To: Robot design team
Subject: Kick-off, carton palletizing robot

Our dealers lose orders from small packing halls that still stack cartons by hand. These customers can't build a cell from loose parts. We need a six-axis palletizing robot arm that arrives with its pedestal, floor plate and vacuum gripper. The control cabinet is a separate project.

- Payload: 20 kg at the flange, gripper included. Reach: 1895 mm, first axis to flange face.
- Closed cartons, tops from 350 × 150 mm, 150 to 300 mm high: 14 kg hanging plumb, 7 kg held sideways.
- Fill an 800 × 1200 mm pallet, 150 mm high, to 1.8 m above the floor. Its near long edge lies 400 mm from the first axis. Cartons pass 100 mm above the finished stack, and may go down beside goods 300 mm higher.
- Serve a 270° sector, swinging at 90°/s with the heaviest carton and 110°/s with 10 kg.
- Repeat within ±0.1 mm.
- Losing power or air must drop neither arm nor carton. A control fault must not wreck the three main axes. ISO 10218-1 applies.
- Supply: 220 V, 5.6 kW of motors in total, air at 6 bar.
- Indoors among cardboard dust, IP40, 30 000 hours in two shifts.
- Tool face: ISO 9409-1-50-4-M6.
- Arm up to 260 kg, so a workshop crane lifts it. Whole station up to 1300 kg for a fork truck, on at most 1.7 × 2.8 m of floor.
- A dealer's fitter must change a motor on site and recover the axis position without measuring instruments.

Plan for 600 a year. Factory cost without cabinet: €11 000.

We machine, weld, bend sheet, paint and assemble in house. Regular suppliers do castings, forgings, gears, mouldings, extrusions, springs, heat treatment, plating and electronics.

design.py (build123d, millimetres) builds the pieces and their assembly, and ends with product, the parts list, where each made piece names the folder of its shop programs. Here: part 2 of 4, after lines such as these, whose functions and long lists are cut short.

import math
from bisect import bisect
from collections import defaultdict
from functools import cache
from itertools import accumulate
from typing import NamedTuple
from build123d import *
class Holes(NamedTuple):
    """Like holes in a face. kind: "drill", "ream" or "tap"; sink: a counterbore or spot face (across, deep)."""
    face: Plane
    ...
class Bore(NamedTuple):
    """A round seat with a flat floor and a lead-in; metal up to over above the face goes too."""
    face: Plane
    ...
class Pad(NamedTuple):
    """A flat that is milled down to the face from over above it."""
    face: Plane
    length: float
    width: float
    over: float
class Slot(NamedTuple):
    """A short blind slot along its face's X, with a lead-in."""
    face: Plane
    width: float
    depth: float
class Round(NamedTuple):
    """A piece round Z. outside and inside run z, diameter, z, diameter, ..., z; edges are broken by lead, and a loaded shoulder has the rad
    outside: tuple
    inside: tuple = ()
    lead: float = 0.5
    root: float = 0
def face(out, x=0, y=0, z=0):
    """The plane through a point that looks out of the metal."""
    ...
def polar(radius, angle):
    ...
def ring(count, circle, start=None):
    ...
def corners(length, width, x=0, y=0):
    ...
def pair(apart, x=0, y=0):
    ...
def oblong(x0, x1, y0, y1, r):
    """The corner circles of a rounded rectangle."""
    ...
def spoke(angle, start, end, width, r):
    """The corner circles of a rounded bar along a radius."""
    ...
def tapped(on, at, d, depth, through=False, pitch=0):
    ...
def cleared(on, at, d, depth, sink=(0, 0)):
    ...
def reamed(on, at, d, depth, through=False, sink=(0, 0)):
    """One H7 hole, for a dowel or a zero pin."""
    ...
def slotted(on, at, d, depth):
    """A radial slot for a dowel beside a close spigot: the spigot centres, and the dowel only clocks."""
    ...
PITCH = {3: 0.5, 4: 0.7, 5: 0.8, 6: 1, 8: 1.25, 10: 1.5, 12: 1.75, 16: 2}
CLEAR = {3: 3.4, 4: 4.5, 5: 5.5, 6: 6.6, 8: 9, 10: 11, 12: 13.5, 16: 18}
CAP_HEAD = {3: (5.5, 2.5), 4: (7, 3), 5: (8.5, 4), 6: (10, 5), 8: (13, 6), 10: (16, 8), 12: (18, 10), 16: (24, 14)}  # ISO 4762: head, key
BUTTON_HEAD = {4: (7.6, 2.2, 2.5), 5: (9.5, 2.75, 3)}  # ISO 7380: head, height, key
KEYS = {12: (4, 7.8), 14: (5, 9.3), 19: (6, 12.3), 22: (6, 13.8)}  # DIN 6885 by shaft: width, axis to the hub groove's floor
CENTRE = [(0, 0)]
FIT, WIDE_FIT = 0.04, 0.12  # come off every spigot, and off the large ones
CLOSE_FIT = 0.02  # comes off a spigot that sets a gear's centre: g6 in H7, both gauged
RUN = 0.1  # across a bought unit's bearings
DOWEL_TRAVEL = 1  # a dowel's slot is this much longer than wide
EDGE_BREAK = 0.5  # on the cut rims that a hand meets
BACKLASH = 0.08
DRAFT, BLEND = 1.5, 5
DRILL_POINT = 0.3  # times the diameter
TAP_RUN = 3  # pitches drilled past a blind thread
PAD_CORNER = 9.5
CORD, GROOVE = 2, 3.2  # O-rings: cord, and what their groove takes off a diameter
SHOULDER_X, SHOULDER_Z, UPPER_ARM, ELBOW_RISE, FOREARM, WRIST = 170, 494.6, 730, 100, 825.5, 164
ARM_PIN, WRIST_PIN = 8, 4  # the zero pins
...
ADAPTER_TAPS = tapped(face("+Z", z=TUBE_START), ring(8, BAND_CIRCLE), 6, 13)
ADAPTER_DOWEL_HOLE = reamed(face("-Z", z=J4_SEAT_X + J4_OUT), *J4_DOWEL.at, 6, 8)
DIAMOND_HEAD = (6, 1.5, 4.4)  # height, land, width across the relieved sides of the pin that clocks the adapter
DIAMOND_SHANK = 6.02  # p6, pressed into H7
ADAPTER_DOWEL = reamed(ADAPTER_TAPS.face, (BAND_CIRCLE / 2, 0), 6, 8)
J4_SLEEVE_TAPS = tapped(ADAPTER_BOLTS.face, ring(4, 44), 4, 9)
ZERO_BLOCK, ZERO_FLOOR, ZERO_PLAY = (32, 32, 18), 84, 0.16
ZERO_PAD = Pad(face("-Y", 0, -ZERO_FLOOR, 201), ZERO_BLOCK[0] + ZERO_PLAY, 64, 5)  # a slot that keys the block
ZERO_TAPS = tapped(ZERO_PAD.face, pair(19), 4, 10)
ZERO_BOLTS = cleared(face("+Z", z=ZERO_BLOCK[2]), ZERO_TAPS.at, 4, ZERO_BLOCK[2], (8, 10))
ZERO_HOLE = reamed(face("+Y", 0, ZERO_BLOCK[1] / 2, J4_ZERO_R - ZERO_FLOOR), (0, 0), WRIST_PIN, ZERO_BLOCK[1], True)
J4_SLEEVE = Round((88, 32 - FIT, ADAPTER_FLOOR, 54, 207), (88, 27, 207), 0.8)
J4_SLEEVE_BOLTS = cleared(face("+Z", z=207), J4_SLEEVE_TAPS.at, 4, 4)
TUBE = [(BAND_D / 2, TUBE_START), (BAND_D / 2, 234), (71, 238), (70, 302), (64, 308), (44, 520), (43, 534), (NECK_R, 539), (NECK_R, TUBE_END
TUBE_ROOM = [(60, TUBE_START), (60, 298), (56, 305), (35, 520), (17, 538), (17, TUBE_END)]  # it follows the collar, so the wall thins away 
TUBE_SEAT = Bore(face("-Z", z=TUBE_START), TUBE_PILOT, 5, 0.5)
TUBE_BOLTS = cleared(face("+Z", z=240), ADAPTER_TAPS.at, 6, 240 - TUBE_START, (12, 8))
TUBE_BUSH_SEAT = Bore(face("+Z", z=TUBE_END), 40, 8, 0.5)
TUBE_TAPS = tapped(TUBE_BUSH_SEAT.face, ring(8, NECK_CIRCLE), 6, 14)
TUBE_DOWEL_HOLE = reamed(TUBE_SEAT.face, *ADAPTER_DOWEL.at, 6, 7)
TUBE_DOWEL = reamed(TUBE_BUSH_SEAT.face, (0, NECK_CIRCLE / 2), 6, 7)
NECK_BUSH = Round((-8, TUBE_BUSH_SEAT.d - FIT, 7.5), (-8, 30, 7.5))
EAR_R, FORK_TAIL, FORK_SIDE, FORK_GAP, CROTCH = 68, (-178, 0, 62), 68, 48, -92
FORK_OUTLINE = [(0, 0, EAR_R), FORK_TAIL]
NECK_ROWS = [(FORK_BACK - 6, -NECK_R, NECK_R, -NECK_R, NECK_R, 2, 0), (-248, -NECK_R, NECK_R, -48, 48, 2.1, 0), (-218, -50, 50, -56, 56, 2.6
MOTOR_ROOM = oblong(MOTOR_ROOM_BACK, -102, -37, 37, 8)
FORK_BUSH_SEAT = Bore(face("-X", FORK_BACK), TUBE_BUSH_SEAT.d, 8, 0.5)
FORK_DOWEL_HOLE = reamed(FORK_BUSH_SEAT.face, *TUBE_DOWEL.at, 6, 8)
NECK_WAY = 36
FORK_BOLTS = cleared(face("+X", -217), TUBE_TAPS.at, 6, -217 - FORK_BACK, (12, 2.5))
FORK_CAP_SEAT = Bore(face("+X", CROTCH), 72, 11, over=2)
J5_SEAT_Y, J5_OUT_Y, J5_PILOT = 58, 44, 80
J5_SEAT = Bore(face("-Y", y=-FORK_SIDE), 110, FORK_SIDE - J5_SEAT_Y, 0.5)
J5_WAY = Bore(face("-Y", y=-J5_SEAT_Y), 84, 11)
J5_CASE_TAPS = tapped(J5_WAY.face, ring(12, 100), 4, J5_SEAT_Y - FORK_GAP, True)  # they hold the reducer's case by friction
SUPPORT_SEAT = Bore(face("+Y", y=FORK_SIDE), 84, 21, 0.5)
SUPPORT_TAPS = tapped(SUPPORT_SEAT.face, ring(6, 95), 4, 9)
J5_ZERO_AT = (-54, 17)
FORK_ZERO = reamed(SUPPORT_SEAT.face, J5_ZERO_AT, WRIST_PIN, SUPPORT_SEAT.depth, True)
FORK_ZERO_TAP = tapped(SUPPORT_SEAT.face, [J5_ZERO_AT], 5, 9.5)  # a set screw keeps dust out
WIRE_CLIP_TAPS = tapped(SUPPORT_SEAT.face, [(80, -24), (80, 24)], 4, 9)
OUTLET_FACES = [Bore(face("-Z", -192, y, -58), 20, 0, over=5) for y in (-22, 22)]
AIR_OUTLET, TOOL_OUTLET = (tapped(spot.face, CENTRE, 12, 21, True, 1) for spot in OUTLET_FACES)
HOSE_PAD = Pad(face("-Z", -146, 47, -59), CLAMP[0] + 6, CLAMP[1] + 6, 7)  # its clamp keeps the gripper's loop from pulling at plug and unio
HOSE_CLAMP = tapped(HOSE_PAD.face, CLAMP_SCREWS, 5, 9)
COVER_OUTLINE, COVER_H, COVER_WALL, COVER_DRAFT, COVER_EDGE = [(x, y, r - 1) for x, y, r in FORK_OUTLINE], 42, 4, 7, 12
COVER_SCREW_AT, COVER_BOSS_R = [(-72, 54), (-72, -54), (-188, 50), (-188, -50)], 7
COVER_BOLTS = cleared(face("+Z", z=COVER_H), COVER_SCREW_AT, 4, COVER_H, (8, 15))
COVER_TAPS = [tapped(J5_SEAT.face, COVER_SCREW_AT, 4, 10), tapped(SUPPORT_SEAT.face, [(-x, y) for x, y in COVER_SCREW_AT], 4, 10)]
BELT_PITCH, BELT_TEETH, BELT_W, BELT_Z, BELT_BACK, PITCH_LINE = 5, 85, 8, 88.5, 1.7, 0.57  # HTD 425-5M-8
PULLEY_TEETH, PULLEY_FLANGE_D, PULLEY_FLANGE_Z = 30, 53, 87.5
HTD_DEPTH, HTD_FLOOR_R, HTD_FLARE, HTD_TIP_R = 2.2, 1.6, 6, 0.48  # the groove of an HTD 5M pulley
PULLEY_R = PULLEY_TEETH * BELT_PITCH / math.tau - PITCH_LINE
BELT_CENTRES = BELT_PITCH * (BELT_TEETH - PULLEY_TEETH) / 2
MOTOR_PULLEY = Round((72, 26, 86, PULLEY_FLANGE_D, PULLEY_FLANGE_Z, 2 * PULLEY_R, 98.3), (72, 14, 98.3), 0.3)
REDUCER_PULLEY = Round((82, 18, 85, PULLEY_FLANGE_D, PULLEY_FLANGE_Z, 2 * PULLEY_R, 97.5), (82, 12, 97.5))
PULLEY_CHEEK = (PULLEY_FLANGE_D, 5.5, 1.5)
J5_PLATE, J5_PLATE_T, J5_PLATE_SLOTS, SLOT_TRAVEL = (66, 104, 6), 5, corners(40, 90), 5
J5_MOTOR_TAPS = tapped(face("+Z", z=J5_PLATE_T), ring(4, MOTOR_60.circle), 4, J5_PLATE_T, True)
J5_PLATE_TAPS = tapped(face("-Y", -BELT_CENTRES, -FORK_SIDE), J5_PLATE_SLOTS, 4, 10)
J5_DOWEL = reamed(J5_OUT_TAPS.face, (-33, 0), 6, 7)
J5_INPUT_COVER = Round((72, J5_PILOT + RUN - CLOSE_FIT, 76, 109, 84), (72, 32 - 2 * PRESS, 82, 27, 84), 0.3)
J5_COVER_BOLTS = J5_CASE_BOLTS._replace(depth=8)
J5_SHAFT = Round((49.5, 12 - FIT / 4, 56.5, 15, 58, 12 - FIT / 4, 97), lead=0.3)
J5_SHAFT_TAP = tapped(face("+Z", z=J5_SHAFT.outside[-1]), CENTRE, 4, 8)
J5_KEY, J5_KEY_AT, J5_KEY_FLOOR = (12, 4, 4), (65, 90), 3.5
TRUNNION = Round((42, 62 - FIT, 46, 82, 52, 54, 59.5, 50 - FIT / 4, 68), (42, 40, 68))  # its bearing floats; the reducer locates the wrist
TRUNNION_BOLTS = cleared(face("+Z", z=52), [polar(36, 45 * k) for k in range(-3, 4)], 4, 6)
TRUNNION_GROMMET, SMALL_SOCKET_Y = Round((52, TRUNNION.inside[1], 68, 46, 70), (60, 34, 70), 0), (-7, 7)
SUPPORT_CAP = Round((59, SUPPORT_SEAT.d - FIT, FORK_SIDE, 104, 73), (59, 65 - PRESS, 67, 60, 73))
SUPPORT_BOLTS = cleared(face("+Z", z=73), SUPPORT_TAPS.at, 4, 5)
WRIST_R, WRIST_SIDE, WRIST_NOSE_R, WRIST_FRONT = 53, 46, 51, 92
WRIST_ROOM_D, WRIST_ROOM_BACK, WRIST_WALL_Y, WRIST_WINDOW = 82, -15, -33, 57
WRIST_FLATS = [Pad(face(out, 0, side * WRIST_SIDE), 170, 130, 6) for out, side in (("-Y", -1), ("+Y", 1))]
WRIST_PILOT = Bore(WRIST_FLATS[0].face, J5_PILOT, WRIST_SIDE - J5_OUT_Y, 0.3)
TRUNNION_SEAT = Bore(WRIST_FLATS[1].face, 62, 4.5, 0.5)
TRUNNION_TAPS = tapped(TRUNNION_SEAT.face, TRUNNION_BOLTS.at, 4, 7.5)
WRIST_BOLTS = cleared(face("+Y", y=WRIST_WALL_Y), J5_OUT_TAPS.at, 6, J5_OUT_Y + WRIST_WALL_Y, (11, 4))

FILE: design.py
WRIST_DOWEL_HOLE = reamed(face("-Y", y=-J5_OUT_Y), *J5_DOWEL.at, 6, 8)
WRIST_ZERO = reamed(TRUNNION_SEAT.face, J5_ZERO_AT, WRIST_PIN, 4)
J6_PLATE_SEAT = Bore(face("+X", WRIST_FRONT), 85, 4, 0.3)
J6_CASE_CIRCLE = 93
J6_CASE_TAPS = tapped(J6_PLATE_SEAT.face, ring(6, J6_CASE_CIRCLE), 4, 14)
WRIST_DOWEL = reamed(J6_PLATE_SEAT.face, polar(J6_CASE_CIRCLE / 2, 60), 4, 8)

# ---------------------------------------------------------------- J6: strain-wave unit, size 20; z from J5
J6_MOTOR_Z, J6_OUT, J6_PILOT, J6_OUT_CIRCLE, J6_ZERO_AT = 89, 146, 56, 44, (0, 35.5)
J6_PLATE = Round((J6_MOTOR_Z, J6_PLATE_SEAT.d - FIT, WRIST_FRONT, 102, 108), (J6_MOTOR_Z, MOTOR_60.pilot, 94, 28, 97, 35, 104, 72, 108))
# Filler and vent of the grease room, which a lip seal closes toward the motor and an O-ring under the case
J6_PORTS = [Holes(face(out, side * J6_PLATE.outside[3] / 2, 0, 100), CENTRE, 5, 11, "tap", False, (10, 3), PITCH[5]) for out, side in (("+X", 1), ("-X", -1))]
J6_GREASE_WAYS = [*(Holes(port.face, CENTRE, 4.2, 29, through=False) for port in J6_PORTS), Holes(face("+Z", z=J6_PLATE.inside[-3]), pair(45), 3, 4, through=False)]
J6_PLATE_BOLTS = cleared(face("+Z", z=108), J6_CASE_TAPS.at, 4, 16)
J6_PLATE_DOWEL_HOLE = reamed(J6_PLATE_BOLTS.face, *WRIST_DOWEL.at, 4, J6_PLATE_BOLTS.depth, True)
J6_MOTOR_TAPS = tapped(face("-Z", z=J6_MOTOR_Z), ring(4, MOTOR_60.circle), 4, 10.5)
J6_RING, J6_RACE = 66, 74  # inside and outside the crossed rollers of the heavy output bearing, which carries the long gripper
J6_CASE = Round((105, 72 - CLOSE_FIT, 108, 102, 120, 84, 142), (105, 51 + RUN, 123, J6_RING + RUN, 126, J6_RACE + RUN, 133, J6_PILOT + RUN, 142))
J6_OUTPUT = Round((108, 51, 124, J6_RING, 126.1, J6_RACE, 132.9, J6_PILOT - FIT, J6_OUT), (108, 49 + RUN, 129), 0.3)
J6_WAVE = Round((4, 24, 19, 49, 30.5), (4, 14, 30.5))  # z from the motor's flange
J6_CASE_BOLTS = cleared(face("+Z", z=120), J6_CASE_TAPS.at, 4, 12)
J6_CASE_PINS = [reamed(J6_CASE_BOLTS.face, *WRIST_DOWEL.at, 4, J6_CASE_BOLTS.depth, True), reamed(face("+Z", z=J6_CASE.outside[-1]), J6_ZERO_AT, WRIST_PIN, 5)]
J6_OUT_TAPS = tapped(face("+Z", z=J6_OUT), ring(8, J6_OUT_CIRCLE), 5, 10)  # they grip 190 N m without the dowel
J6_DOWEL = reamed(J6_OUT_TAPS.face, (-J6_OUT_CIRCLE / 2, 0), 6, 8)
TOOL_FLANGE = Round((143, 80, 157, 63 - FIT / 2, WRIST), (143, J6_PILOT, J6_OUT, 24, 156, 31.5, WRIST))  # ISO 9409-1-50-4-M6
FLANGE_BOLTS = cleared(face("+Z", z=WRIST), J6_OUT_TAPS.at, 5, WRIST - J6_OUT, (9.5, 6))
FLANGE_DOWEL_SLOT = slotted(face("-Z", z=J6_OUT), *J6_DOWEL.at, J6_DOWEL.d, 7)
FLANGE_ZERO = reamed(face("+Z", z=157), J6_ZERO_AT, WRIST_PIN, 14, True)
FLANGE_TAPS = tapped(face("+Z", z=WRIST), ring(4, 50), 6, 10)
FLANGE_DOWEL = Holes(FLANGE_TAPS.face, [(25, 0)], 6, 7, "ream", False)

# ---------------------------------------------------------------- Gripper: z from the flange's face
TOOL_PLATE_T, STEM_D, STEM_WALL, STEM_L, STEM_DISC_T, STEM_NECK = 12, 50, 5, 309, 8, 26
STEM_ROOT = 5  # blends the neck into its flange, where the stem bends most
# A weld-neck flange, whose spigot backs a butt weld clear of the corner; the weld's V is drawn filled
STEM_DISC = Round((0, 118, STEM_DISC_T, STEM_D, STEM_NECK, STEM_D - 2 * STEM_WALL - 2 * RUN, 34), (0, 30, 34), root=STEM_ROOT)
TOOL_PLATE = Round((-5, 31.5 - FIT, 0, 136, TOOL_PLATE_T))
TOOL_BOLTS = cleared(face("+Z", z=TOOL_PLATE_T), FLANGE_TAPS.at, 6, TOOL_PLATE_T, (11, 7))
TOOL_DOWEL = Holes(TOOL_BOLTS.face, FLANGE_DOWEL.at, 6, TOOL_PLATE_T, "ream")
TOOL_TAPS = tapped(TOOL_BOLTS.face, ring(4, 100), 6, TOOL_PLATE_T, True)
STEM_BOLTS = cleared(face("+Z", z=STEM_DISC_T), TOOL_TAPS.at, 6, STEM_DISC_T)
GRIPPER_Z = TOOL_PLATE_T + 2 * STEM_NECK + STEM_L
GRIPPER_W, GRIPPER_H, GRIPPER_L, GRIPPER_R, GRIPPER_CAP_T, FOAM_T = 120, 60, 284, 3, 8, 20
GRIPPER_ROOM = [(-29, 5), (29, 5), (29, 16), (56, 16), (56, 47), (47, 47), (47, 56), (-47, 56), (-47, 47), (-56, 47), (-56, 16), (-29, 16)]
GRIPPER_TAPS = tapped(face("-Z"), TOOL_TAPS.at, 6, 10)  # blind, to keep the vacuum
EJECTOR_PORT = Holes(face("-Z", 86), CENTRE, 8, GRIPPER_ROOM[0][1])  # an O-ring in the ejector's foot seals it
EJECTOR_TAPS = tapped(EJECTOR_PORT.face, [(-9, -40), (9, 40)], 4, 11)
GRIPPER_END_TAPS = [tapped(face(out, side * GRIPPER_L / 2, 0, GRIPPER_H / 2), corners(105, 45), 4, 10) for out, side in (("+X", 1), ("-X", -1))]
GRIPPER_CAP_BOLTS = cleared(face("+Z", z=GRIPPER_CAP_T), GRIPPER_END_TAPS[0].at, 4, GRIPPER_CAP_T)
# Ten cells lift 1450 N at -60 kPa; their outer lip stays pressed to 47 N m, which is a 16 kg carton at 2 g sideways
FOAM_CELL, FOAM_WEB = (52, 47, 6), 6
FOAM_CELLS = [(i * (FOAM_CELL[0] + FOAM_WEB), j * (FOAM_CELL[1] + FOAM_WEB) / 2) for i in range(-2, 3) for j in (-1, 1)]
# Each cell has an open throttle, so the vacuum switch feels them all: one bare cell leaves -31 kPa, and no carton -1
SUCTION = Holes(face("+Z", z=GRIPPER_H), FOAM_CELLS, 3, GRIPPER_H - GRIPPER_ROOM[6][1])
EJECTOR_BODY, EJECTOR_AIR, EJECTOR_SOCKET, EJECTOR_SEAL = (30, 100, 36), (0, 0, 46), (0, 24, 44), 12
EJECTOR_BOLTS = cleared(face("+Z", z=EJECTOR_BODY[2]), EJECTOR_TAPS.at, 4, EJECTOR_BODY[2])
HOSE_D, STRAP_LOOP, STRAP_T, STRAP_W, STRAP_Z = 6, 9, 1.2, 8, (110, 220)
HOSE_X = (STEM_D + STRAP_LOOP) / 2 + STRAP_T

# Bearings and lip seals: bore, outside, width
BEARING_6816, BEARING_6810, BEARING_6201, BEARING_6901 = (80, 100, 10), (50, 65, 7), (12, 32, 10), (12, 24, 6)
J1_SEAL, J2_SEAL, J3_SEAL, J4_SEAL, J4_MOTOR_SEAL = (55, 72, 8), (40, 55, 8), (35, 47, 7), (32, 42, 7), (28, 40, 7)
J1_FLOOR_SEAL, J1_OUTPUT_SEAL, J6_SEAL = (90, 110, 8), (180, 200, 13), (24, 35, 7)


# ---------------------------------------------------------------- Features
def row_outline(x, y0, y1, z0, z1, n, mid, slope):
    """The outline across X at x: y0 to y1 wide at height mid, z0 to z1 high. n: 2 an ellipse, 3 full, 6 nearly square; (above, below) if they differ. Both halves lean in from mid by slope, the draft."""
    y, half, edges = (y0 + y1) / 2, (y1 - y0) / 2, []
    for high, power in zip((z1 - mid, z0 - mid), n if isinstance(n, tuple) else (n, n)):
        lean = min(slope * abs(high), 0.6 * half)
        turns = [k * math.pi / 400 for k in range(401)]
        rise = [abs(math.sin(t)) ** (2 / power) if 0 < k < 400 else 0 for k, t in enumerate(turns)]
        fine = [Vector(x, y + (half - lean * r) * math.copysign(abs(math.cos(t)) ** (2 / power), math.cos(t)), mid + high * r) for t, r in zip(turns, rise)]
        run = [0, *accumulate((b - a).length for a, b in zip(fine, fine[1:]))]
        spots = [(bisect(run, s := run[-1] * k / 12) - 1, s) for k in range(1, 12)]
        points = [fine[0], *(fine[i] + (fine[i + 1] - fine[i]) * ((s - run[i]) / (run[i + 1] - run[i])) for i, s in spots), fine[-1]]
        ways = [Vector(0, -lean, way * high).normalized() * (run[-1] / 12) for way in (1, -1)]
        edges.append(Edge.make_spline(points, ways, parameters=list(range(13)), scale=False))
    return Wire(edges)


def even(rows):
    """Rows at even steps, on curves that pass through the given ones and never overshoot them: a loft through uneven sections bulges."""
    flat = [(*r[:5], *(r[5] if isinstance(r[5], tuple) else (r[5], r[5])), r[6]) for r in rows]
    steps = [math.hypot(b[0] - a[0], max(abs(v - u) for u, v in zip(a[1:5], b[1:5]))) for a, b in zip(flat, flat[1:])]
    rates = [[(v - u) / h for u, v in zip(a, b)] for a, b, h in zip(flat, flat[1:], steps)]
    slopes = [rates[0], *([2 * p * q / (p + q) if p * q > 0 else 0 for p, q in zip(a, b)] for a, b in zip(rates, rates[1:])), rates[-1]]
    out, count = [], min(max(round(sum(steps) / 25), 8), 30)
    for i in range(count):
        s, k = i * sum(steps) / (count - 1), 0
        while k < len(steps) - 1 and s > steps[k]:
            s, k = s - steps[k], k + 1
        t, h = s / steps[k], steps[k]
        r = [(1 + 2 * t) * (1 - t) ** 2 * a + t * (1 - t) ** 2 * h * p + t * t * (3 - 2 * t) * b + t * t * (t - 1) * h * q for a, b, p, q in zip(flat[k], flat[k + 1], slopes[k], slopes[k + 1])]
        out.append((*r[:5], (r[5], r[6]), r[7]))
    return out


def lofted(rows, at=Plane.XY):
    """A smooth solid along X through rows (x, y0, y1, z0, z1, n, mid), drafted from mid."""
    return Solid.make_loft([at * row_outline(*row, math.tan(math.radians(2 * DRAFT))) for row in even(rows)])


def hull(circles):
    """The face inside a band drawn anticlockwise round circles (x, y, radius)."""
    if len(circles) == 1:
        return Face(Wire.make_circle(circles[0][2], Plane((*circles[0][:2], 0))))
    on = lambda c, a: (c[0] + c[2] * math.cos(a), c[1] + c[2] * math.sin(a))
    nexts = [*circles[1:], circles[0]]
    ways = [math.atan2(b[1] - a[1], b[0] - a[0]) - math.acos((a[2] - b[2]) / math.dist(a[:2], b[:2])) for a, b in zip(circles, nexts)]
    edges = []
    for k, (a, b) in enumerate(zip(circles, nexts)):
        middle = ways[k - 1] + (ways[k] - ways[k - 1]) % math.tau / 2
        edges += [Edge.make_three_point_arc(on(a, ways[k - 1]), on(a, middle), on(a, ways[k])), Edge.make_line(on(a, ways[k]), on(b, ways[k]))]
    return Face(Wire(edges))


def slab(parting, circles, up, down=0, edges=(0, 0), draft=DRAFT):
    """A cast block that stands up and down from its parting with draft; edges: the radii round its two ends."""
    halves = []
    for height, edge, side in ((up, edges[0], 1), (down, edges[1], -1)):
        if height:
            with BuildPart() as half:
                extrude(hull(circles), height, taper=draft)
                if edge:
                    fillet(half.edges().group_by(Axis.Z)[-1], edge)
            halves.append(half.part if side > 0 else half.part.mirror(Plane.XY))
    return parting * (halves[0].fuse(halves[1]) if halves[1:] else halves[0])


def spun(points, radius=0):
    """A solid of revolution under points (radius, z), blended at the inner ones."""
    with BuildPart() as part:
        with BuildSketch(Plane.XZ) as outline:
            Polygon(*dict.fromkeys([(0, points[0][1]), *points, (0, points[-1][1])]), align=None)
            if radius:
                fillet([v for v in outline.vertices() if any(math.dist((v.X, v.Y), p) < 0.01 for p in points[1:-1])], radius)
        revolve(axis=Axis.Z)
    return part.part


def rod(on, d, start, end):
    """A cylinder on a plane's axis."""
    return Solid.make_cylinder(d / 2, end - start, on.offset(start))


def blend(shape, radius):
    """Adds a shape to the casting that is being built, with a fillet where the two meet."""
    add(shape)
    fillet(edges(Select.NEW), radius)


def contour(steps, lead, side, ends):
    """Points (radius, z) up a stepped outside (side 1) or bore (side -1), with its standing edges broken."""
    zs, rs, points = steps[::2], [d / 2 for d in steps[1::2]], []
    for k, r in enumerate(rs):
        for z, other, way in ((zs[k], k - 1, 1), (zs[k + 1], k + 1, -1)):
            drop = side * (r - rs[other]) if 0 <= other < len(rs) else math.inf * (1 if z in ends else -1)
            points += [(r - side * lead, z), (r, z + way * lead)][::way] if lead and drop > GROOVE / 2 else [(r, z)]
    return points


def contours(shape):
    ends = shape.outside[0], shape.outside[-1]
    return contour(shape.outside, shape.lead, 1, ends), contour(shape.inside, shape.lead, -1, ends)


def turn(shape):
    """Revolves a Round into the part that is being built."""
    outer, inner = contours(shape)
    if not inner:
        inner = [(0, outer[0][1]), (0, outer[-1][1])]
    elif inner[0][1] > outer[0][1]:
        inner = [(0, outer[0][1]), (0, inner[0][1]), *inner]
    elif inner[-1][1] < outer[-1][1]:
        inner = [*inner, (0, inner[-1][1]), (0, outer[-1][1])]
    outline = Face(Wire.make_polygon([(r, 0, z) for r, z in outer + inner[::-1]]))
    if shape.root:
        outline = outline.fillet_2d(shape.root, outline.vertices().sort_by_distance((shape.outside[3] / 2, 0, shape.outside[2]))[:1])
    revolve(outline, Axis.Z)


def pilot(holes):
    """The drill that goes first: its diameter, and how deep that stays full."""
    d = holes.d - {"drill": 0, "ream": 0.2, "tap": holes.pitch}[holes.kind]
    return round(d + 0.001, 1), holes.depth + (0 if holes.through else {"drill": 0, "ream": 1, "tap": TAP_RUN * holes.pitch}[holes.kind])


def machine(*features):
    """Takes Holes, Bores, Pads and Slots out of the part that is being built."""
    for f in features:
        if isinstance(f, Pad):
            outline = hull(oblong(-f.length / 2, f.length / 2, -f.width / 2, f.width / 2, PAD_CORNER))
            extrude(f.face * outline, f.over, dir=f.face.z_dir, mode=Mode.SUBTRACT)
        elif isinstance(f, Slot):
            outline = hull([(*at, f.width / 2) for at in pair(DOWEL_TRAVEL)])
            extrude(f.face * outline, f.depth, dir=-f.face.z_dir, mode=Mode.SUBTRACT)
            chamfer(edges(Select.LAST).group_by(Axis(f.face.origin, f.face.z_dir))[-1], EDGE_BREAK)
        elif isinstance(f, Bore):
            r = f.d / 2
            add(f.face * spun([(r, -f.depth), *([(r, -f.lead), (r + f.lead, 0)] if f.lead else []), (r + f.lead, f.over)]), mode=Mode.SUBTRACT)
        else:
            d, depth = pilot(f)
            tip = [] if f.through else [(0, -depth - DRILL_POINT * d), (d / 2, -depth), (d / 2, -f.depth)]
            mouth = [(f.d / 2, -f.sink[1]), (f.sink[0] / 2, -f.sink[1]), (f.sink[0] / 2, 0)] if f.sink[0] else [(f.d / 2, 0)]
            hole = spun([*tip, (f.d / 2, -f.depth), *mouth])
            add([f.face * Pos(at) * hole for at in f.at], mode=Mode.SUBTRACT)


def rim_of(shape, on):
    """The outline of a shape's largest flat in a plane."""
    flats = shape.faces().filter_by(on).filter_by(lambda flat: on.contains(flat.center(), 0.01))
    return flats.sort_by(SortBy.AREA)[-1].outer_wire()


def break_rims(part, *planes):
    """Chamfers the rim of the flat in each plane; a round one by a revolved cut."""
    for on in planes:
        rim = rim_of(part, on).edges()
        if len(rim) > 1:
            chamfer(rim, EDGE_BREAK)
        else:
            r = rim[0].radius
            wedge = Face(Wire.make_polygon([(r - EDGE_BREAK - 1, 0, 1), (r + 1, 0, 1), (r + 1, 0, -EDGE_BREAK - 1)]))
            revolve(on * wedge, Axis(on.origin, on.z_dir), mode=Mode.SUBTRACT)


def toothed(teeth):
    """The outline of a spur gear, 20 degrees, with a tooth on +X."""
    pitch = teeth.module * teeth.count / 2
    base, tip, root = pitch * math.cos(math.radians(20)), pitch + teeth.module, pitch - 1.25 * teeth.module
    involute = lambda r: math.tan(a := math.acos(min(base / r, 1))) - a
    half = lambda r: math.degrees((math.pi * teeth.module / 2 - BACKLASH) / (2 * pitch) + involute(pitch) - involute(r))
    flank, edges = [max(base, root), pitch, tip], []
    for k in range(teeth.count):
        a, b = 360 * k / teeth.count, 360 * (k + 1) / teeth.count
        for side in (-1, 1):
            edges.append(Edge.make_three_point_arc(*(polar(r, a + side * half(r)) for r in flank)))
            if root < base:
                edges.append(Edge.make_line(*(polar(r, a + side * half(r)) for r in (root, base))))
        edges += [Edge.make_line(polar(tip, a - half(tip)), polar(tip, a + half(tip))), Edge.make_line(polar(root, a + half(root)), polar(root, b - half(root)))]
    return Pos(0, 0, teeth.start) * Face(Wire(edges))


def hob(teeth):
    """Cuts the tooth gaps into the blank that is being built."""
    gaps = Pos(0, 0, teeth.start) * hull([(0, 0, teeth.module * (teeth.count / 2 + 2))]) - toothed(teeth)
    extrude(gaps, teeth.end - teeth.start, dir=(0, 0, 1), mode=Mode.SUBTRACT)


def keyway(shaft, start, end):
    width, floor = KEYS[shaft]
    with Locations((0, 0, start)):
        Box(floor, width, end - start, align=(Align.MIN, Align.CENTER, Align.MIN), mode=Mode.SUBTRACT)


def hex_socket(key, top, depth):
    outline = Face(Wire.make_polygon([(*p, top) for p in ring(6, key / math.cos(math.pi / 6))]))
    extrude(outline, depth, dir=(0, 0, -1), mode=Mode.SUBTRACT)


STANDING = (Align.CENTER, Align.CENTER, Align.MIN)


def make_round(shape, *features):
    """Any turned piece, with its holes and flats."""
    with BuildPart() as part:
        turn(shape)
        machine(*features)
    return part.part


def make_disc(d, hole, thickness, *features):
    with BuildPart() as part:
        with BuildSketch():
            Circle(d / 2)
            Circle(hole / 2, mode=Mode.SUBTRACT)
        extrude(amount=thickness)
        machine(*features)
    return part.part


def make_block(size, *features):
    with BuildPart() as part:
        Box(*size, align=STANDING)
        machine(*features)
    return part.part


# ---------------------------------------------------------------- Floor plate and pedestal
def make_floor_plate():
    with BuildPart() as part:
        with BuildSketch():
            with Locations((FLOOR_X, 0)):
                RectangleRounded(FLOOR_L, FLOOR_W, FLOOR_R)
            with Locations(*ANCHORS):
                Circle(ANCHOR_D / 2, mode=Mode.SUBTRACT)
        extrude(amount=FLOOR_T)
        break_rims(part, FLOOR_TAPS.face)
        machine(FLOOR_TAPS, POCKET_TAPS, *ANCHOR_LIPS)
    return part.part


def make_truck_pocket():
    half = POCKET_W / 2
    right = [(half - POCKET_T, POCKET_H - POCKET_T), (half - POCKET_T, 0), (half + POCKET_FLANGE, 0), (half + POCKET_FLANGE, POCKET_T), (half, POCKET_T), (half, POCKET_H)]
    with BuildPart() as part:
        with BuildSketch(Plane.YZ) as section:
            Polygon(*right, *[(-y, z) for y, z in right[::-1]], align=None)
            for bends, radius in (((right[1], right[5]), 2 * POCKET_T), ((right[0], right[4]), POCKET_T)):
                fillet([section.vertices().sort_by_distance((side * y, z))[0] for y, z in bends for side in (-1, 1)], radius)
        extrude(amount=POCKET_L / 2, both=True)
        fillet(part.edges().group_by(Axis.Y)[0].filter_by(Axis.Z) + part.edges().group_by(Axis.Y)[-1].filter_by(Axis.Z), END_PLATE_R)
        machine(POCKET_BOLTS)
    return part.part


def end_plate(thickness, open_faces, *features, vent=0):
    with BuildPart() as part:
        with BuildSketch():
            RectangleRounded(END_PLATE, END_PLATE, END_PLATE_R)
            if vent:
                Circle(vent / 2, mode=Mode.SUBTRACT)
        extrude(amount=thickness)
        break_rims(part, *open_faces)
        machine(*features)
    return part.part


def make_pedestal_foot():
    return end_plate(FOOT_T, [FOOT_BOLTS.face], FOOT_BOLTS, vent=END_PLATE_VENT)


def make_pedestal_top():
    return end_plate(TOP_T, [face("-Z"), TOP_TAPS.face], TOP_TAPS, TOP_DOWELS)


def make_pedestal_column():
    with BuildPart() as part:
        with BuildSketch():
            RectangleRounded(COLUMN, COLUMN, COLUMN_R)
            RectangleRounded(COLUMN - 2 * COLUMN_WALL, COLUMN - 2 * COLUMN_WALL, COLUMN_R - COLUMN_WALL, mode=Mode.SUBTRACT)
        extrude(amount=COLUMN_L)
    return part.part


# ---------------------------------------------------------------- Base
@cache
def base_skin():
    with BuildPart() as part:
        with BuildSketch(Plane.XZ):
            with BuildLine():
                ThreePointArc(*BASE_CONE)
                Polyline(BASE_CONE[-1], (0, BASE_H), (0, BASE_CONE[0][1]), BASE_CONE[0])
            make_face()
        revolve(axis=Axis.Z)
        blend(slab(Plane.XY, BASE_FOOT, BASE_FOOT_T, edges=(3, 0)), 12)
        blend(slab(Plane.XY, BOX_OUTLINE, BOX_H, edges=(BOX_EDGE, 0)), BLEND)
    return part.part


@cache
def base_room():
    with BuildPart() as part:
        with BuildSketch(PANEL_TAPS.face):
            RectangleRounded(*BOX_ROOM)
        extrude(amount=BOX_BACK + BOX_MID)
        add(spun(BASE_BOWL, 6), mode=Mode.SUBTRACT)
        add(spun([*BASE_ROOM, (BASE_ROOM[-1][0], BASE_H)], 6))
    return part.part


def make_base():
    with BuildPart() as part:
        add(base_skin())
        split(bisect_by=PANEL_TAPS.face, keep=Keep.BOTTOM)
        add(base_room(), mode=Mode.SUBTRACT)
        break_rims(part, BASE_SEAT.face)
        machine(BASE_SEAT, BASE_SEAL_SEAT, BASE_WAY, STOP_PAD)
        machine(BASE_BOLTS, BASE_DOWELS, BASE_JACKS, JACK_RELIEFS, BASE_TAPS, STOP_TAPS, STOP_DOWELS, PANEL_TAPS, BASE_EARTH, BASE_ZERO)
    return part.part


def make_connector_panel():
    with BuildPart() as part:
        with BuildSketch():
            RectangleRounded(*PANEL)
            for use, at in SOCKET_AT.items():
                with Locations(at):
                    RectangleRounded(*SOCKET_CUT[use], 2, mode=Mode.SUBTRACT)
        extrude(amount=PANEL_T)
        machine(PANEL_BOLTS, TONGUE_BOLTS, STANDOFF_HOLES, SOCKET_TAPS, AIR_INLET, CELL_TAP)
    return part.part


def make_cable_bracket():
    with BuildPart() as part:
        with BuildSketch(Plane.XZ) as side:
            Polygon((0, 0), (TONGUE_L, 0), (TONGUE_L, TONGUE_T), (TONGUE_T, TONGUE_T), (TONGUE_T, TONGUE_LEG), (0, TONGUE_LEG), align=None)
            fillet(side.vertices().sort_by_distance((TONGUE_T, TONGUE_T))[0], TONGUE_R)
            fillet(side.vertices().sort_by_distance((0, 0))[0], TONGUE_R + TONGUE_T)
        extrude(amount=TONGUE_W / 2, both=True)
        fillet(part.edges().group_by(Axis.X)[-1].filter_by(Axis.Z) + part.edges().group_by(Axis.Z)[-1].filter_by(Axis.X), TONGUE_R)
        machine(TONGUE_TAPS, *TONGUE_CLAMPS, TONGUE_EARTHS)
    return part.part


def make_encoder_board():
    with BuildPart() as part:
        with BuildSketch():
            RectangleRounded(*BOARD)
            with Locations(*BOARD_HOLES):
                Circle(1.6, mode=Mode.SUBTRACT)
        extrude(amount=BOARD_T)
    return part.part


def make_stop_block():
    with BuildPart() as part:
        Box(*STOP_FOOT[:2], STOP_H, align=STANDING)
        for wall in STOP_WALLS:
            split(bisect_by=wall, keep=Keep.BOTTOM)
        Box(*STOP_FOOT, align=STANDING)
        machine(STOP_BOLTS, STOP_DOWEL_HOLES, *BUFFER_TAPS)
    return part.part


def make_stop_dog():
    return make_block(DOG, DOG_BOLTS)


# ---------------------------------------------------------------- J1 and turret
def make_j1_sleeve():
    return make_round(J1_SLEEVE, J1_SLEEVE_BOLTS)


def make_turntable():
    return make_round(TURNTABLE, DOG_PAD, TABLE_BOLTS, TABLE_TAPS, DOG_TAPS, TABLE_DOWEL, TABLE_DOWEL_SLOT, TABLE_ZERO, J1_DRAIN, *DRAIN_WAYS)


def keyed_gear(blank, teeth):
    with BuildPart() as part:
        turn(blank)
        hob(teeth)
        keyway(blank.inside[1], blank.inside[0], blank.inside[2])
    return part.part


def make_j1_pinion():
    return keyed_gear(J1_PINION, J1_PINION_TEETH)

@cache
def turret_skin(stock=0):
    with BuildPart() as part:
        add(spun(DRUM, 6))
        blend(slab(Plane.XZ, UPRIGHT, 3, UPRIGHT_T, (2, UPRIGHT_EDGE)), BLEND)
        blend(slab(Plane.XZ, BUTTRESS, BUTTRESS_T, edges=(8, 0)), BLEND)
        add(slab(Plane.XZ, MOTOR_BOSS, 8, MOTOR_BOSS_L, (6, 6)))
        add(slab(J2_FACE.face, J2_BOSS, J2_BOSS_L + stock))
        add(slab(Plane.XZ, J2_COVE_BED, J2_COVE_L) - slab(Plane.XZ, J2_COVE, J2_COVE_L, draft=-DRAFT))
        add(slab(J2_FACE.face, TURRET_EAR, 2, 25, (0, 4)))
        add(slab(face("-Y", y=UPRIGHT_T + 1), UPRIGHT_POCKET, UPRIGHT_T + 1 - UPRIGHT_WEB, edges=(5, 0)), mode=Mode.SUBTRACT)
        add(slab(Plane.XZ, DECK_RIGHT[0], DECK_RIGHT[1], edges=(4, 0)))
        add(slab(Plane.XZ, DECK_LEFT[0], 2, DECK_LEFT[1], (0, 4)))
    return part.part


@cache
def turret_room():
    with BuildPart() as part:
        add(spun(DRUM_ROOM, 8))
        add(J2_STOP_FACE.face * spun(J2_STOP_ROOF, 16), mode=Mode.SUBTRACT)
    return part.part


def make_turret():
    with BuildPart() as part:
        add(turret_skin())
        add(turret_room(), mode=Mode.SUBTRACT)
        break_rims(part, TURRET_PILOT.face)
        machine(TURRET_PILOT, CENTRE_BEARING_SEAT, CENTRE_BEARING_RELIEF, SLEEVE_SEAT, TURRET_DOWEL_SLOT, TURRET_ZERO_WAY)
        machine(*DECK_PADS, J1_MOTOR_SEAT, J1_SEAL_SEAT, J1_PINION_WAY, J1_MOTOR_TAPS, TURRET_BOLTS, *TURRET_CLAMPS, GUARD_TAPS, J1_FILLER)
        machine(J2_FACE, J2_SEAT, J2_GEAR_WAY, J2_CASE_TAPS, J2_STOP_FACE, J2_STOP_SEAT, TURRET_ZERO)
        machine(J2_MOTOR_WELL, J2_MOTOR_SEAT, J2_SEAL_SEAT, J2_MOTOR_TAPS, J2_FILLER, J2_STOP_BOLT, EARTH_SPOT, TURRET_EARTH)
    return part.part


def make_motor_guard():
    with BuildPart() as part:
        with BuildSketch(Plane.XZ) as side:
            Polygon((0, 0), (GUARD_H, 0), (GUARD_H, GUARD_T), (GUARD_T, GUARD_T), (GUARD_T, GUARD_FOOT), (0, GUARD_FOOT), align=None)
            fillet(side.vertices().sort_by_distance((GUARD_T, GUARD_T))[0], GUARD_T)
            fillet(side.vertices().sort_by_distance((0, 0))[0], 2 * GUARD_T)
        extrude(amount=GUARD_W / 2, both=True)
        fillet(part.edges().filter_by(Axis.Z).group_by(Axis.X)[-1].sort_by(Axis.Y)[-1], GUARD_CROWN)
        fillet(part.edges().filter_by(Axis.Z).group_by(Axis.X)[-1].sort_by(Axis.Y)[:1] + part.edges().group_by(Axis.Z)[-1].filter_by(Axis.X), BLEND)
        machine(GUARD_BOLTS)
    return part.part


def stop_pin(stop):
    return Round((-stop.deep, stop.seat + stop.fit, 0, stop.neck, stop.length), lead=0.8, root=STOP_ROOT)


def washer_tap(stop):
    return tapped(face("+Z", z=stop.length), CENTRE, 10, 15)


def make_j2_stop_pin():
    return make_round(stop_pin(J2_STOP), washer_tap(J2_STOP), J2_STOP_TAP)


def make_j3_stop_pin():
    return make_round(stop_pin(J3_STOP), washer_tap(J3_STOP))


# ---------------------------------------------------------------- Upper arm
@cache
def arm_skin(stock=0):
    parting = Plane.XY.offset(ARM_PARTING)
    with BuildPart() as part:
        for rows in (ARM_ROWS, *ARM_RIBS):
            add(lofted(rows))
        for x, (radius, inner, outer) in ((0, LOWER_HUB), (UPPER_ARM, UPPER_HUB)):
            add(slab(parting, [(x, 0, radius)], outer - ARM_PARTING, ARM_PARTING - inner + stock, (HUB_EDGE, 0)))
        for angle in J2_LUG_ANGLES:
            add(slab(parting, spoke(angle, *J2_LUG), J2_LUG_TOP - ARM_PARTING, ARM_PARTING - J2_LUG_FACE, (3, 3)))
        add(slab(face("+Z", UPPER_ARM, 0, ARM_PARTING), ARM_EAR, 5, ARM_ZEROS[1].depth - 5, (2, 2)))
        stop_boss = [(UPPER_ARM - J3_STOP.radius, 0, J3_BOSS_R), (UPPER_ARM - 80, 0, J3_BOSS_R + 4)]
        add(slab(parting, stop_boss, 0, ARM_PARTING - UPPER_HUB[1] + stock))
    return part.part


def arm_mouths():
    """The two openings by which the harness enters and leaves the shank."""
    return [slab(Plane.XY.offset(MOUTH_FLOOR), mouth, 70) for mouth in ARM_MOUTHS]


@cache
def arm_room():
    with BuildPart() as part:
        add(lofted(ARM_ROOM_ROWS))
        add(arm_mouths())
    return part.part


def make_upper_arm():
    with BuildPart() as part:
        add(arm_skin())
        add(arm_room(), mode=Mode.SUBTRACT)
        break_rims(part, *(seat.face for seat in ARM_PILOTS))
        machine(*ARM_PILOTS, *ARM_WELLS, *ARM_WELL_LIPS, *ARM_PADS, *ARM_BOLTS, *ARM_PORT_WAYS, *ARM_PORTS, *ARM_CLAMPS)
        machine(J3_STOP_SEAT, *ARM_DOWEL_SLOTS, *ARM_ZEROS, ARM_EARTH)
    return part.part


def make_j2_clamp_disc():
    return make_disc(LOWER_DISC, DISC_HOLE, DISC_T, cleared(face("+Z", z=DISC_T), J2_OUT_TAPS.at, 12, DISC_T))


def make_j3_clamp_disc():
    return make_disc(UPPER_DISC, DISC_HOLE, DISC_T, cleared(face("+Z", z=DISC_T), J3_OUT_TAPS.at, 10, DISC_T))


# ---------------------------------------------------------------- Elbow and J4
J4_LINE = face("+X", z=ELBOW_RISE)


@cache
def elbow_skin():
    with BuildPart() as part:
        add(slab(Plane.XZ, [(0, 0, BARREL_R)], J3_SEAT_Y + 3, BARREL_L, (2, BARREL_EDGE)))
        blend(slab(Plane.XZ, ELBOW_WEB, ELBOW_WEB_T, ELBOW_WEB_T, (12, 12)), 12)
        blend(J4_LINE * spun([(0, NOSE_BACK - 4), (NOSE_D / 2 - 3, NOSE_BACK + 3), (NOSE_D / 2, NOSE_FRONT + 20)], 12), 8)
        split(bisect_by=J4_WELL.face, keep=Keep.BOTTOM)
        add(lofted(LOBE_ROWS) & slab(Plane.XZ, VISOR, 70, 70))
        add(slab(Plane.XZ, ELBOW_RIB, J3_SEAT_Y, 6, (3, 3)))
        for angle in J3_LUG_ANGLES:
            add(slab(Plane.XZ, spoke(angle, *J3_LUG), J3_LUG_H, 6, (3, 3)))
            add(slab(Plane.XZ, spoke(angle, CUP_R, J3_LUG[1] - 10, J3_LUG[2] + 10, J3_LUG[3]), J3_SEAT_Y - 2, 4, (3, 2)))
        add(slab(Plane.XZ, ELBOW_EAR, 12, 12, (3, 3)))
        add(slab(face("-Y", y=BARREL_L), [(0, 0, CUP_R)], BARREL_L - 3, edges=(2, 0)), mode=Mode.SUBTRACT)
    return part.part


@cache
def elbow_room():
    with BuildPart() as part:
        extrude(face("+X", GEAR_ROOM_X[0]) * hull(GEAR_ROOM), GEAR_ROOM_X[1] - GEAR_ROOM_X[0])
        fillet(part.faces().sort_by(Axis.X)[0].edges(), 3)
        add(rod(J4_LINE, 2 * GEAR_ROOM[0][2], GEAR_ROOM_X[1], NOSE_FRONT))
    return part.part


def make_elbow_housing():
    with BuildPart() as part:
        add(elbow_skin())
        add(elbow_room(), mode=Mode.SUBTRACT)
        break_rims(part, J4_WELL.face)
        machine(J3_FACE, J3_SEAT, J3_GEAR_WAY, J3_CASE_TAPS, ELBOW_PAD, ELBOW_CLAMP)
        machine(J3_MOTOR_FACE, J3_MOTOR_SEAT, J3_SEAL_SEAT, J3_MOTOR_TAPS, J3_FILLER)
        machine(J4_WELL, J4_SEAT, J4_SEAL_SEAT, J4_SLEEVE_WAY, J4_CASE_TAPS, J4_PLATE_FACE, J4_PLATE_SEAT, *J4_PLATE_TAPS)
        machine(*J4_PORT_FACES, *J4_PORTS, *ELBOW_ZEROS)
    return part.part


def make_j4_motor_plate():
    return make_round(J4_PLATE, J4_PLATE_BOLTS, J4_MOTOR_TAPS)


def make_j4_pinion():
    return keyed_gear(J4_PINION, J4_PINION_TEETH)


def make_j4_gear():
    with BuildPart() as part:
        turn(J4_WHEEL)
        hob(J4_WHEEL_TEETH)
        machine(*J4_SET_TAPS)
    return part.part


# ---------------------------------------------------------------- Forearm
def make_forearm_adapter():
    return make_round(ADAPTER, ZERO_PAD, ADAPTER_BOLTS, ADAPTER_TAPS, J4_SLEEVE_TAPS, ZERO_TAPS, ADAPTER_DOWEL_HOLE, ADAPTER_DOWEL)


def make_zero_block():
    return make_block(ZERO_BLOCK, ZERO_BOLTS, ZERO_HOLE)


def make_j4_sleeve():
    return make_round(J4_SLEEVE, J4_SLEEVE_BOLTS)


def make_forearm_tube():
    with BuildPart() as part:
        add(spun(TUBE, 3))
        add(spun(TUBE_ROOM, 6), mode=Mode.SUBTRACT)
        break_rims(part, TUBE_SEAT.face, TUBE_BUSH_SEAT.face)
        machine(TUBE_SEAT, TUBE_BUSH_SEAT, TUBE_BOLTS, TUBE_TAPS, TUBE_DOWEL_HOLE, TUBE_DOWEL)
    return part.part


def make_neck_bush():
    return make_round(NECK_BUSH)


@cache
def fork_skin(stock=0):
    with BuildPart() as part:
        add(slab(Plane.XZ, FORK_OUTLINE, FORK_SIDE + stock, FORK_SIDE + stock))
        blend(lofted(NECK_ROWS, Plane.XZ), BLEND)
        split(bisect_by=FORK_BUSH_SEAT.face, keep=Keep.BOTTOM)
    return part.part


def fork_gap():
    """The room between the ears."""
    return slab(Plane.XZ, oblong(CROTCH, EAR_R + 25, -EAR_R - 25, EAR_R + 25, 8), FORK_GAP, FORK_GAP, (5, 5))


@cache
def fork_room():
    with BuildPart() as part:
        extrude(Plane.XZ * hull(MOTOR_ROOM), FORK_SIDE + 3, both=True)
        add(rod(Plane.YZ, NECK_WAY, FORK_BACK, FORK_TAIL[0]))
    return part.part


def make_fork():
    with BuildPart() as part:
        add(fork_skin())
        add([fork_gap(), fork_room()], mode=Mode.SUBTRACT)
        break_rims(part, J5_SEAT.face, SUPPORT_SEAT.face)
        machine(FORK_BUSH_SEAT, FORK_CAP_SEAT, FORK_BOLTS, FORK_DOWEL_HOLE, *OUTLET_FACES, AIR_OUTLET, TOOL_OUTLET, HOSE_PAD, HOSE_CLAMP, FORK_ZERO, FORK_ZERO_TAP)
        machine(J5_SEAT, J5_WAY, J5_CASE_TAPS, J5_PLATE_TAPS, SUPPORT_SEAT, SUPPORT_TAPS, WIRE_CLIP_TAPS, *COVER_TAPS)
    return part.part


def cover_skin(stock=0, wall=0):
    rim = [(x, y, r - wall + stock * math.tan(math.radians(COVER_DRAFT))) for x, y, r in COVER_OUTLINE]
    return slab(Plane.XY.offset(-stock), rim, COVER_H - wall + stock, edges=(COVER_EDGE - wall, 0), draft=COVER_DRAFT)


def cover_room(stock=0):
    with BuildPart() as part:
        add(cover_skin(stock, COVER_WALL))
        for x, y in COVER_SCREW_AT:
            boss = [(x, y, COVER_BOSS_R), (x, y * 1.25, COVER_BOSS_R)]
            add(slab(Plane.XY.offset(COVER_H), boss, 0, COVER_H + stock + 1, draft=2), mode=Mode.SUBTRACT)
    return part.part


def make_wrist_cover():
    with BuildPart() as part:
        add(cover_skin())
        add(cover_room(), mode=Mode.SUBTRACT)
        machine(COVER_BOLTS)
    return part.part


# ---------------------------------------------------------------- J5
def make_j5_motor_plate():
    with BuildPart() as part:
        with BuildSketch():
            RectangleRounded(*J5_PLATE)
            Circle(MOTOR_60.pilot / 2 + 0.15, mode=Mode.SUBTRACT)
            with Locations(*J5_PLATE_SLOTS):
                SlotCenterToCenter(SLOT_TRAVEL, CLEAR[4], mode=Mode.SUBTRACT)
        extrude(amount=J5_PLATE_T)
        machine(J5_MOTOR_TAPS)
    return part.part


@cache
def belt_groove():
    """The groove on +X: a round floor, flared flanks, and tip radii that run into the rim."""
    centre, across, along = Vector(PULLEY_R - HTD_DEPTH + HTD_FLOOR_R, 0), Vector(polar(1, 90 + HTD_FLARE)), Vector(polar(1, HTD_FLARE))
    foot = centre + across * (HTD_FLOOR_R + HTD_TIP_R)
    tip = foot + along * (math.sqrt((PULLEY_R - HTD_TIP_R) ** 2 - foot.dot(across) ** 2) - foot.dot(along))
    with BuildSketch() as groove:
        with BuildLine():
            floor = RadiusArc((PULLEY_R - HTD_DEPTH, 0), centre + across * HTD_FLOOR_R, HTD_FLOOR_R)
            flank = Line(floor @ 1, tip - across * HTD_TIP_R)
            crest = RadiusArc(flank @ 1, tip.normalized() * PULLEY_R, -HTD_TIP_R)
            Line(crest @ 1, (PULLEY_R + HTD_DEPTH, 0))
            mirror(about=Plane.XZ)
        make_face()
    return groove.face()


def pulley(blank):
    groove = belt_groove()
    with BuildPart() as part:
        turn(blank)
        with BuildSketch(Plane.XY.offset(PULLEY_FLANGE_Z)):
            with PolarLocations(0, PULLEY_TEETH):
                add(groove)
        extrude(amount=blank.outside[-1] - PULLEY_FLANGE_Z, mode=Mode.SUBTRACT)
        keyway(blank.inside[1], blank.inside[0], blank.inside[2])
    return part.part


def make_motor_pulley():
    return pulley(MOTOR_PULLEY)


def make_reducer_pulley():
    return pulley(REDUCER_PULLEY)


def make_pulley_cheek():
    return make_disc(*PULLEY_CHEEK)


def make_j5_input_cover():
    return make_round(J5_INPUT_COVER, J5_COVER_BOLTS)


KEY_SEATS = [Plane((J5_KEY_FLOOR, 0, z), (0, 0, 1), (1, 0, 0)) for z in J5_KEY_AT]


def make_j5_shaft():
    with BuildPart() as part:
        turn(J5_SHAFT)
        with BuildSketch(*KEY_SEATS):
            SlotOverall(*J5_KEY[:2])
        extrude(amount=J5_KEY[2], mode=Mode.SUBTRACT)
        machine(J5_SHAFT_TAP)
    return part.part


def make_trunnion():
    return make_round(TRUNNION, TRUNNION_BOLTS)


def make_support_cap():
    return make_round(SUPPORT_CAP, SUPPORT_BOLTS)


# ---------------------------------------------------------------- Wrist and J6
@cache
def wrist_skin():
    with BuildPart() as part:
        add(slab(face("+Y"), [(0, 0, WRIST_R)], FORK_SIDE, FORK_SIDE))
        blend(rod(Plane.YZ, 2 * WRIST_NOSE_R, 0, WRIST_FRONT), 12)
        Box(3 * WRIST_FRONT, 2 * WRIST_NOSE_R + 1, 3 * WRIST_R, mode=Mode.INTERSECT)
    return part.part


@cache
def wrist_room():
    with BuildPart() as part:
        add(rod(Plane.YZ, WRIST_ROOM_D, WRIST_ROOM_BACK, WRIST_FRONT))
        add(rod(face("+Y"), WRIST_WINDOW, -WRIST_SIDE, WRIST_R))
        split(bisect_by=WRIST_BOLTS.face)
    return part.part


def make_wrist_body():
    with BuildPart() as part:
        add(wrist_skin())
        add(wrist_room(), mode=Mode.SUBTRACT)
        machine(*WRIST_FLATS, WRIST_PILOT, TRUNNION_SEAT, J6_PLATE_SEAT, WRIST_BOLTS, TRUNNION_TAPS, J6_CASE_TAPS, WRIST_DOWEL_HOLE, WRIST_DOWEL, WRIST_ZERO)
    return part.part


def make_j6_motor_plate():
    return make_round(J6_PLATE, J6_PLATE_BOLTS, J6_PLATE_DOWEL_HOLE, J6_MOTOR_TAPS, *J6_PORTS, *J6_GREASE_WAYS)

def make_tool_flange():
    return make_round(TOOL_FLANGE, FLANGE_BOLTS, FLANGE_TAPS, FLANGE_DOWEL, FLANGE_DOWEL_SLOT, FLANGE_ZERO)


# ---------------------------------------------------------------- Gripper
def make_tool_plate():
    return make_round(TOOL_PLATE, TOOL_BOLTS, TOOL_DOWEL, TOOL_TAPS)


def make_stem_disc():
    return make_round(STEM_DISC, STEM_BOLTS)


def make_stem_tube():
    return make_disc(STEM_D, STEM_D - 2 * STEM_WALL, STEM_L)


def gripper_section():
    with BuildSketch() as outline:
        RectangleRounded(GRIPPER_W, GRIPPER_H, GRIPPER_R, align=(Align.CENTER, Align.MIN))
        Polygon(*GRIPPER_ROOM, align=None, mode=Mode.SUBTRACT)
        fillet(outline.face().inner_wires()[0].vertices(), 2)
    return outline.face()


def make_gripper_body():
    outline = gripper_section()
    with BuildPart() as part:
        extrude(Plane.YZ * outline, GRIPPER_L / 2, both=True)
        machine(GRIPPER_TAPS, EJECTOR_PORT, EJECTOR_TAPS, SUCTION, *GRIPPER_END_TAPS)
    return part.part


def make_gripper_cap():
    with BuildPart() as part:
        with BuildSketch():
            RectangleRounded(GRIPPER_W, GRIPPER_H, GRIPPER_R)
        extrude(amount=GRIPPER_CAP_T)
        machine(GRIPPER_CAP_BOLTS)
    return part.part


def make_suction_foam():
    with BuildPart() as part:
        with BuildSketch():
            RectangleRounded(GRIPPER_L + 2 * GRIPPER_CAP_T, GRIPPER_W, GRIPPER_R)
            with Locations(*FOAM_CELLS):
                RectangleRounded(*FOAM_CELL, mode=Mode.SUBTRACT)
        extrude(amount=FOAM_T)
    return part.part


# ---------------------------------------------------------------- Bought units
def rotor_steps(m, gap):
    """From the rear: encoder disc, brake disc, rear journal, magnet stack, front journal."""
    journal, at = m.shaft + 6 + gap, lambda share: -round(share * m.length)
    return (at(0.95) - gap, m.frame / 3 + 10 * gap, at(0.92) + gap, journal, at(0.76) - gap, m.frame * 0.6 + 10 * gap, at(0.72) + gap, journal,
            at(0.58) - gap, m.frame / 2 + 10 * gap, at(0.16) + gap, journal, m.pilot_h + 1)


def motor_sockets(m):
    """The mouths of the power and the encoder socket."""
    if m.frame > 60:
        return (m.frame / 2 + 16, 0, 58 - m.length), (m.frame / 2 + 2, 0, 17 - m.length)
    if m.sockets:
        return tuple((m.frame / 2 + 10, 0, z - m.length) for z in (36, 12))
    return tuple((m.frame / 2 + 6, y, 12 - m.length) for y in SMALL_SOCKET_Y)


def motor_bolts(m):
    return cleared(face("-Z", z=-m.flange), ring(4, m.circle), m.screw, m.flange)


def motor_tap(m):
    return tapped(face("+Z", z=m.shaft_l), CENTRE, m.end_screw, 2.5 * m.end_screw)


def make_motor_case(m):
    cap = 34 if m.frame > 60 else 0
    room = make_round(Round(rotor_steps(m, RUN), lead=0))
    with BuildPart() as part:
        with BuildSketch():
            Rectangle(m.frame, m.frame)
            Circle(m.corner / 2, mode=Mode.INTERSECT)
        extrude(amount=cap - m.length)
        with BuildSketch(Plane.XY.offset(-m.flange)):
            with PolarLocations(m.circle / 2 + m.screw, 4, 45, rotate=False):
                RectangleRounded(3.8 * m.screw, 3.8 * m.screw, m.screw)
        extrude(amount=-m.length, mode=Mode.SUBTRACT)
        Cylinder((m.pilot - CLOSE_FIT) / 2, m.pilot_h, align=STANDING)
        if cap:
            add(rod(Plane.XY, m.frame - 24, -m.length, cap - m.length))
            fillet(part.faces().sort_by(Axis.Z)[0].edges(), 6)
        if m.sockets:
            for mouth, d in zip(motor_sockets(m), m.sockets):
                add(rod(face("+X", *mouth), d, -20, 0))
        else:
            with Locations(*motor_sockets(m)):
                Box(8, 13, 11, align=(Align.MAX, Align.CENTER, Align.CENTER))
        add(room, mode=Mode.SUBTRACT)
        machine(motor_bolts(m))
    return part.part


def make_motor_rotor(m):
    width, floor = KEYS[m.shaft]
    with BuildPart() as part:
        turn(Round((*rotor_steps(m, 0), m.shaft, m.shaft_l), lead=0.3))
        with BuildSketch(Plane((0, 0, 0.6 * m.shaft_l), (0, 0, 1), (1, 0, 0))):
            SlotOverall(0.6 * m.shaft_l, width)
        extrude(amount=floor - 0.3)
        machine(motor_tap(m))
    return part.part


def make_diamond_pin():
    """Its lands, on Y, clock a joint whose spigot centres it."""
    r, (height, land, width) = ADAPTER_DOWEL_HOLE.d / 2, DIAMOND_HEAD
    with BuildPart() as part:
        with BuildSketch():
            Circle(DIAMOND_SHANK / 2)
        extrude(amount=ADAPTER_DOWEL_HOLE.depth)
        with BuildSketch(Plane.XY.offset(ADAPTER_DOWEL_HOLE.depth)):
            Polygon((width / 2, 0), (land / 2, r), (-land / 2, r), (-width / 2, 0), (-land / 2, -r), (land / 2, -r), align=None)
            Circle(r, mode=Mode.INTERSECT)
        extrude(amount=height)
    return part.part


def face_groove(seal):
    """The room for an O-ring of this bore in a flat face."""
    return make_disc(seal + 2 * CORD + 0.7, seal - 0.7, GROOVE / 2)


def make_carrier(shape, seal, *features, under=None):
    """A reducer's part with a groove for an O-ring of bore seal: in its end face, or in the shoulder that looks back at the height under."""
    groove = face_groove(seal)
    with BuildPart() as part:
        turn(shape)
        add(Pos(0, 0, under or shape.outside[-1] - GROOVE / 2) * groove, mode=Mode.SUBTRACT)
        machine(*features)
    return part.part


def make_input_gear(shape, teeth=None, keyed=True):
    """The part of a reducer that the motor turns."""
    with BuildPart() as part:
        turn(shape)
        if teeth:
            rim = toothed(teeth) - Pos(0, 0, teeth.start) * hull([(0, 0, shape.inside[-2] / 2 + 1)])
            extrude(rim, teeth.end - teeth.start, dir=(0, 0, 1))
        if keyed:
            keyway(shape.inside[1], shape.inside[0], shape.inside[2])
    return part.part


def make_j4_wave_generator():
    with BuildPart() as part:
        turn(J4_WAVE)
        with Locations((0, 0, J4_SET_TAPS[0].face.origin.Z)), PolarLocations(J4_FLAT, 2, 0, 180):
            Box(4, 20, 8, align=(Align.MIN, Align.CENTER, Align.CENTER), mode=Mode.SUBTRACT)
    return part.part


def make_belt():
    band = lambda more: hull([(0, 0, PULLEY_R + more), (-BELT_CENTRES, 0, PULLEY_R + more)])
    with BuildPart() as part:
        extrude(band(BELT_BACK) - band(0), BELT_W)  # drawn without its teeth
    return part.part


def make_bearing_ring(size, outer):
    bore, outside, width = size  # the balls are a ridge of the inner ring
    middle = bore + (outside - bore) / 3
    race = lambda gap: (0, middle + gap, width / 4 - gap / 4, (bore + outside) / 2 + gap, 3 * width / 4 + gap / 4, middle + gap, width)
    return make_round(Round((0, outside, width), race(RUN), 0.3) if outer else Round(race(0), (0, bore, width), 0.3))


def make_lip_seal(size):
    bore, outside, width = size
    return make_round(Round((0, outside, width), (0, bore, 2, outside - 4, width), 0.3))


def make_o_ring(bore):
    with BuildPart() as part:
        Torus((bore + CORD) / 2, CORD / 2)  # drawn round; its groove squeezes it by a fifth
    return part.part


def make_screw(d, length):
    head, key = CAP_HEAD[d]
    with BuildPart() as part:
        turn(Round((-length, d, 0, head, d), lead=min(d / 10, 0.6)))
        hex_socket(key, d, 0.55 * d)
    return part.part


def make_button_screw(d, length):
    head, height, key = BUTTON_HEAD[d]
    with BuildPart() as part:
        add(spun([(d / 2, -length), (d / 2, 0), (head / 2, 0), (head / 2, 0.15 * height), (0.4 * head, 0.65 * height), (0.22 * head, height)]))
        hex_socket(key, height, 0.6 * height)
    return part.part


def make_set_screw(d, length):
    with BuildPart() as part:
        turn(Round((-length, d, 0)))
        hex_socket(d / 2, 0, d / 2)
    return part.part


def make_grease_plug(d, length):
    with BuildPart() as part:
        turn(Round((-length, d, 0, d + 4, 3)))
        hex_socket(d / 2, 3, d / 2)
    return part.part


def make_key():
    with BuildPart() as part:
        with BuildSketch():
            SlotOverall(*J5_KEY[:2])
        extrude(amount=J5_KEY[2])
    return part.part


def make_cable_clamp(bore):
    with BuildPart() as part:
        Box(*CLAMP, align=STANDING)  # its two halves and their liner are drawn as one
        fillet(part.edges().filter_by(Axis.Z), 5)
        add(rod(face("+Y", z=CLAMP[2] / 2), bore, -CLAMP[1], CLAMP[1]), mode=Mode.SUBTRACT)
        machine(CLAMP_BOLTS)
    return part.part


def make_wire_clip():
    with BuildPart() as part:
        Box(9, 16, 1.5, align=STANDING)
        add(rod(face("+X", 0, 10, 4), 8, -4.5, 4.5))
        add(rod(face("+X", 0, 10, 4), J6_BUNDLE, -4.5, 4.5), mode=Mode.SUBTRACT)
        machine(cleared(face("+Z", z=1.5), CENTRE, 4, 1.5))
    return part.part


def make_hose_strap():
    with BuildPart() as part:
        with BuildSketch():
            for more, mode in ((STRAP_T, Mode.ADD), (0, Mode.SUBTRACT)):
                Circle(STEM_D / 2 + more, mode=mode)
                with Locations((HOSE_X, 0)):
                    Circle(STRAP_LOOP / 2 + more, mode=mode)
        extrude(amount=STRAP_W / 2, both=True)
    return part.part


def make_panel_socket(use):
    with BuildPart() as part:
        Box(*SOCKET_FLANGE[use], SOCKET_FLANGE_T, align=STANDING)
        Box(*HOOD[use], SOCKET_H, align=STANDING)
        with BuildSketch():
            RectangleRounded(*(size - 1 for size in SOCKET_CUT[use]), 2)
        extrude(amount=-SOCKET_BACK)
        with Locations((0, 0, SOCKET_H - LOCK_LUGS[2])):
            Box(*LOCK_LUGS, align=STANDING)
        machine(LOCK_TAPS, cleared(face("+Z", z=SOCKET_FLANGE_T), corners(*SOCKET_SCREWS[use]), 4, SOCKET_FLANGE_T))
    return part.part
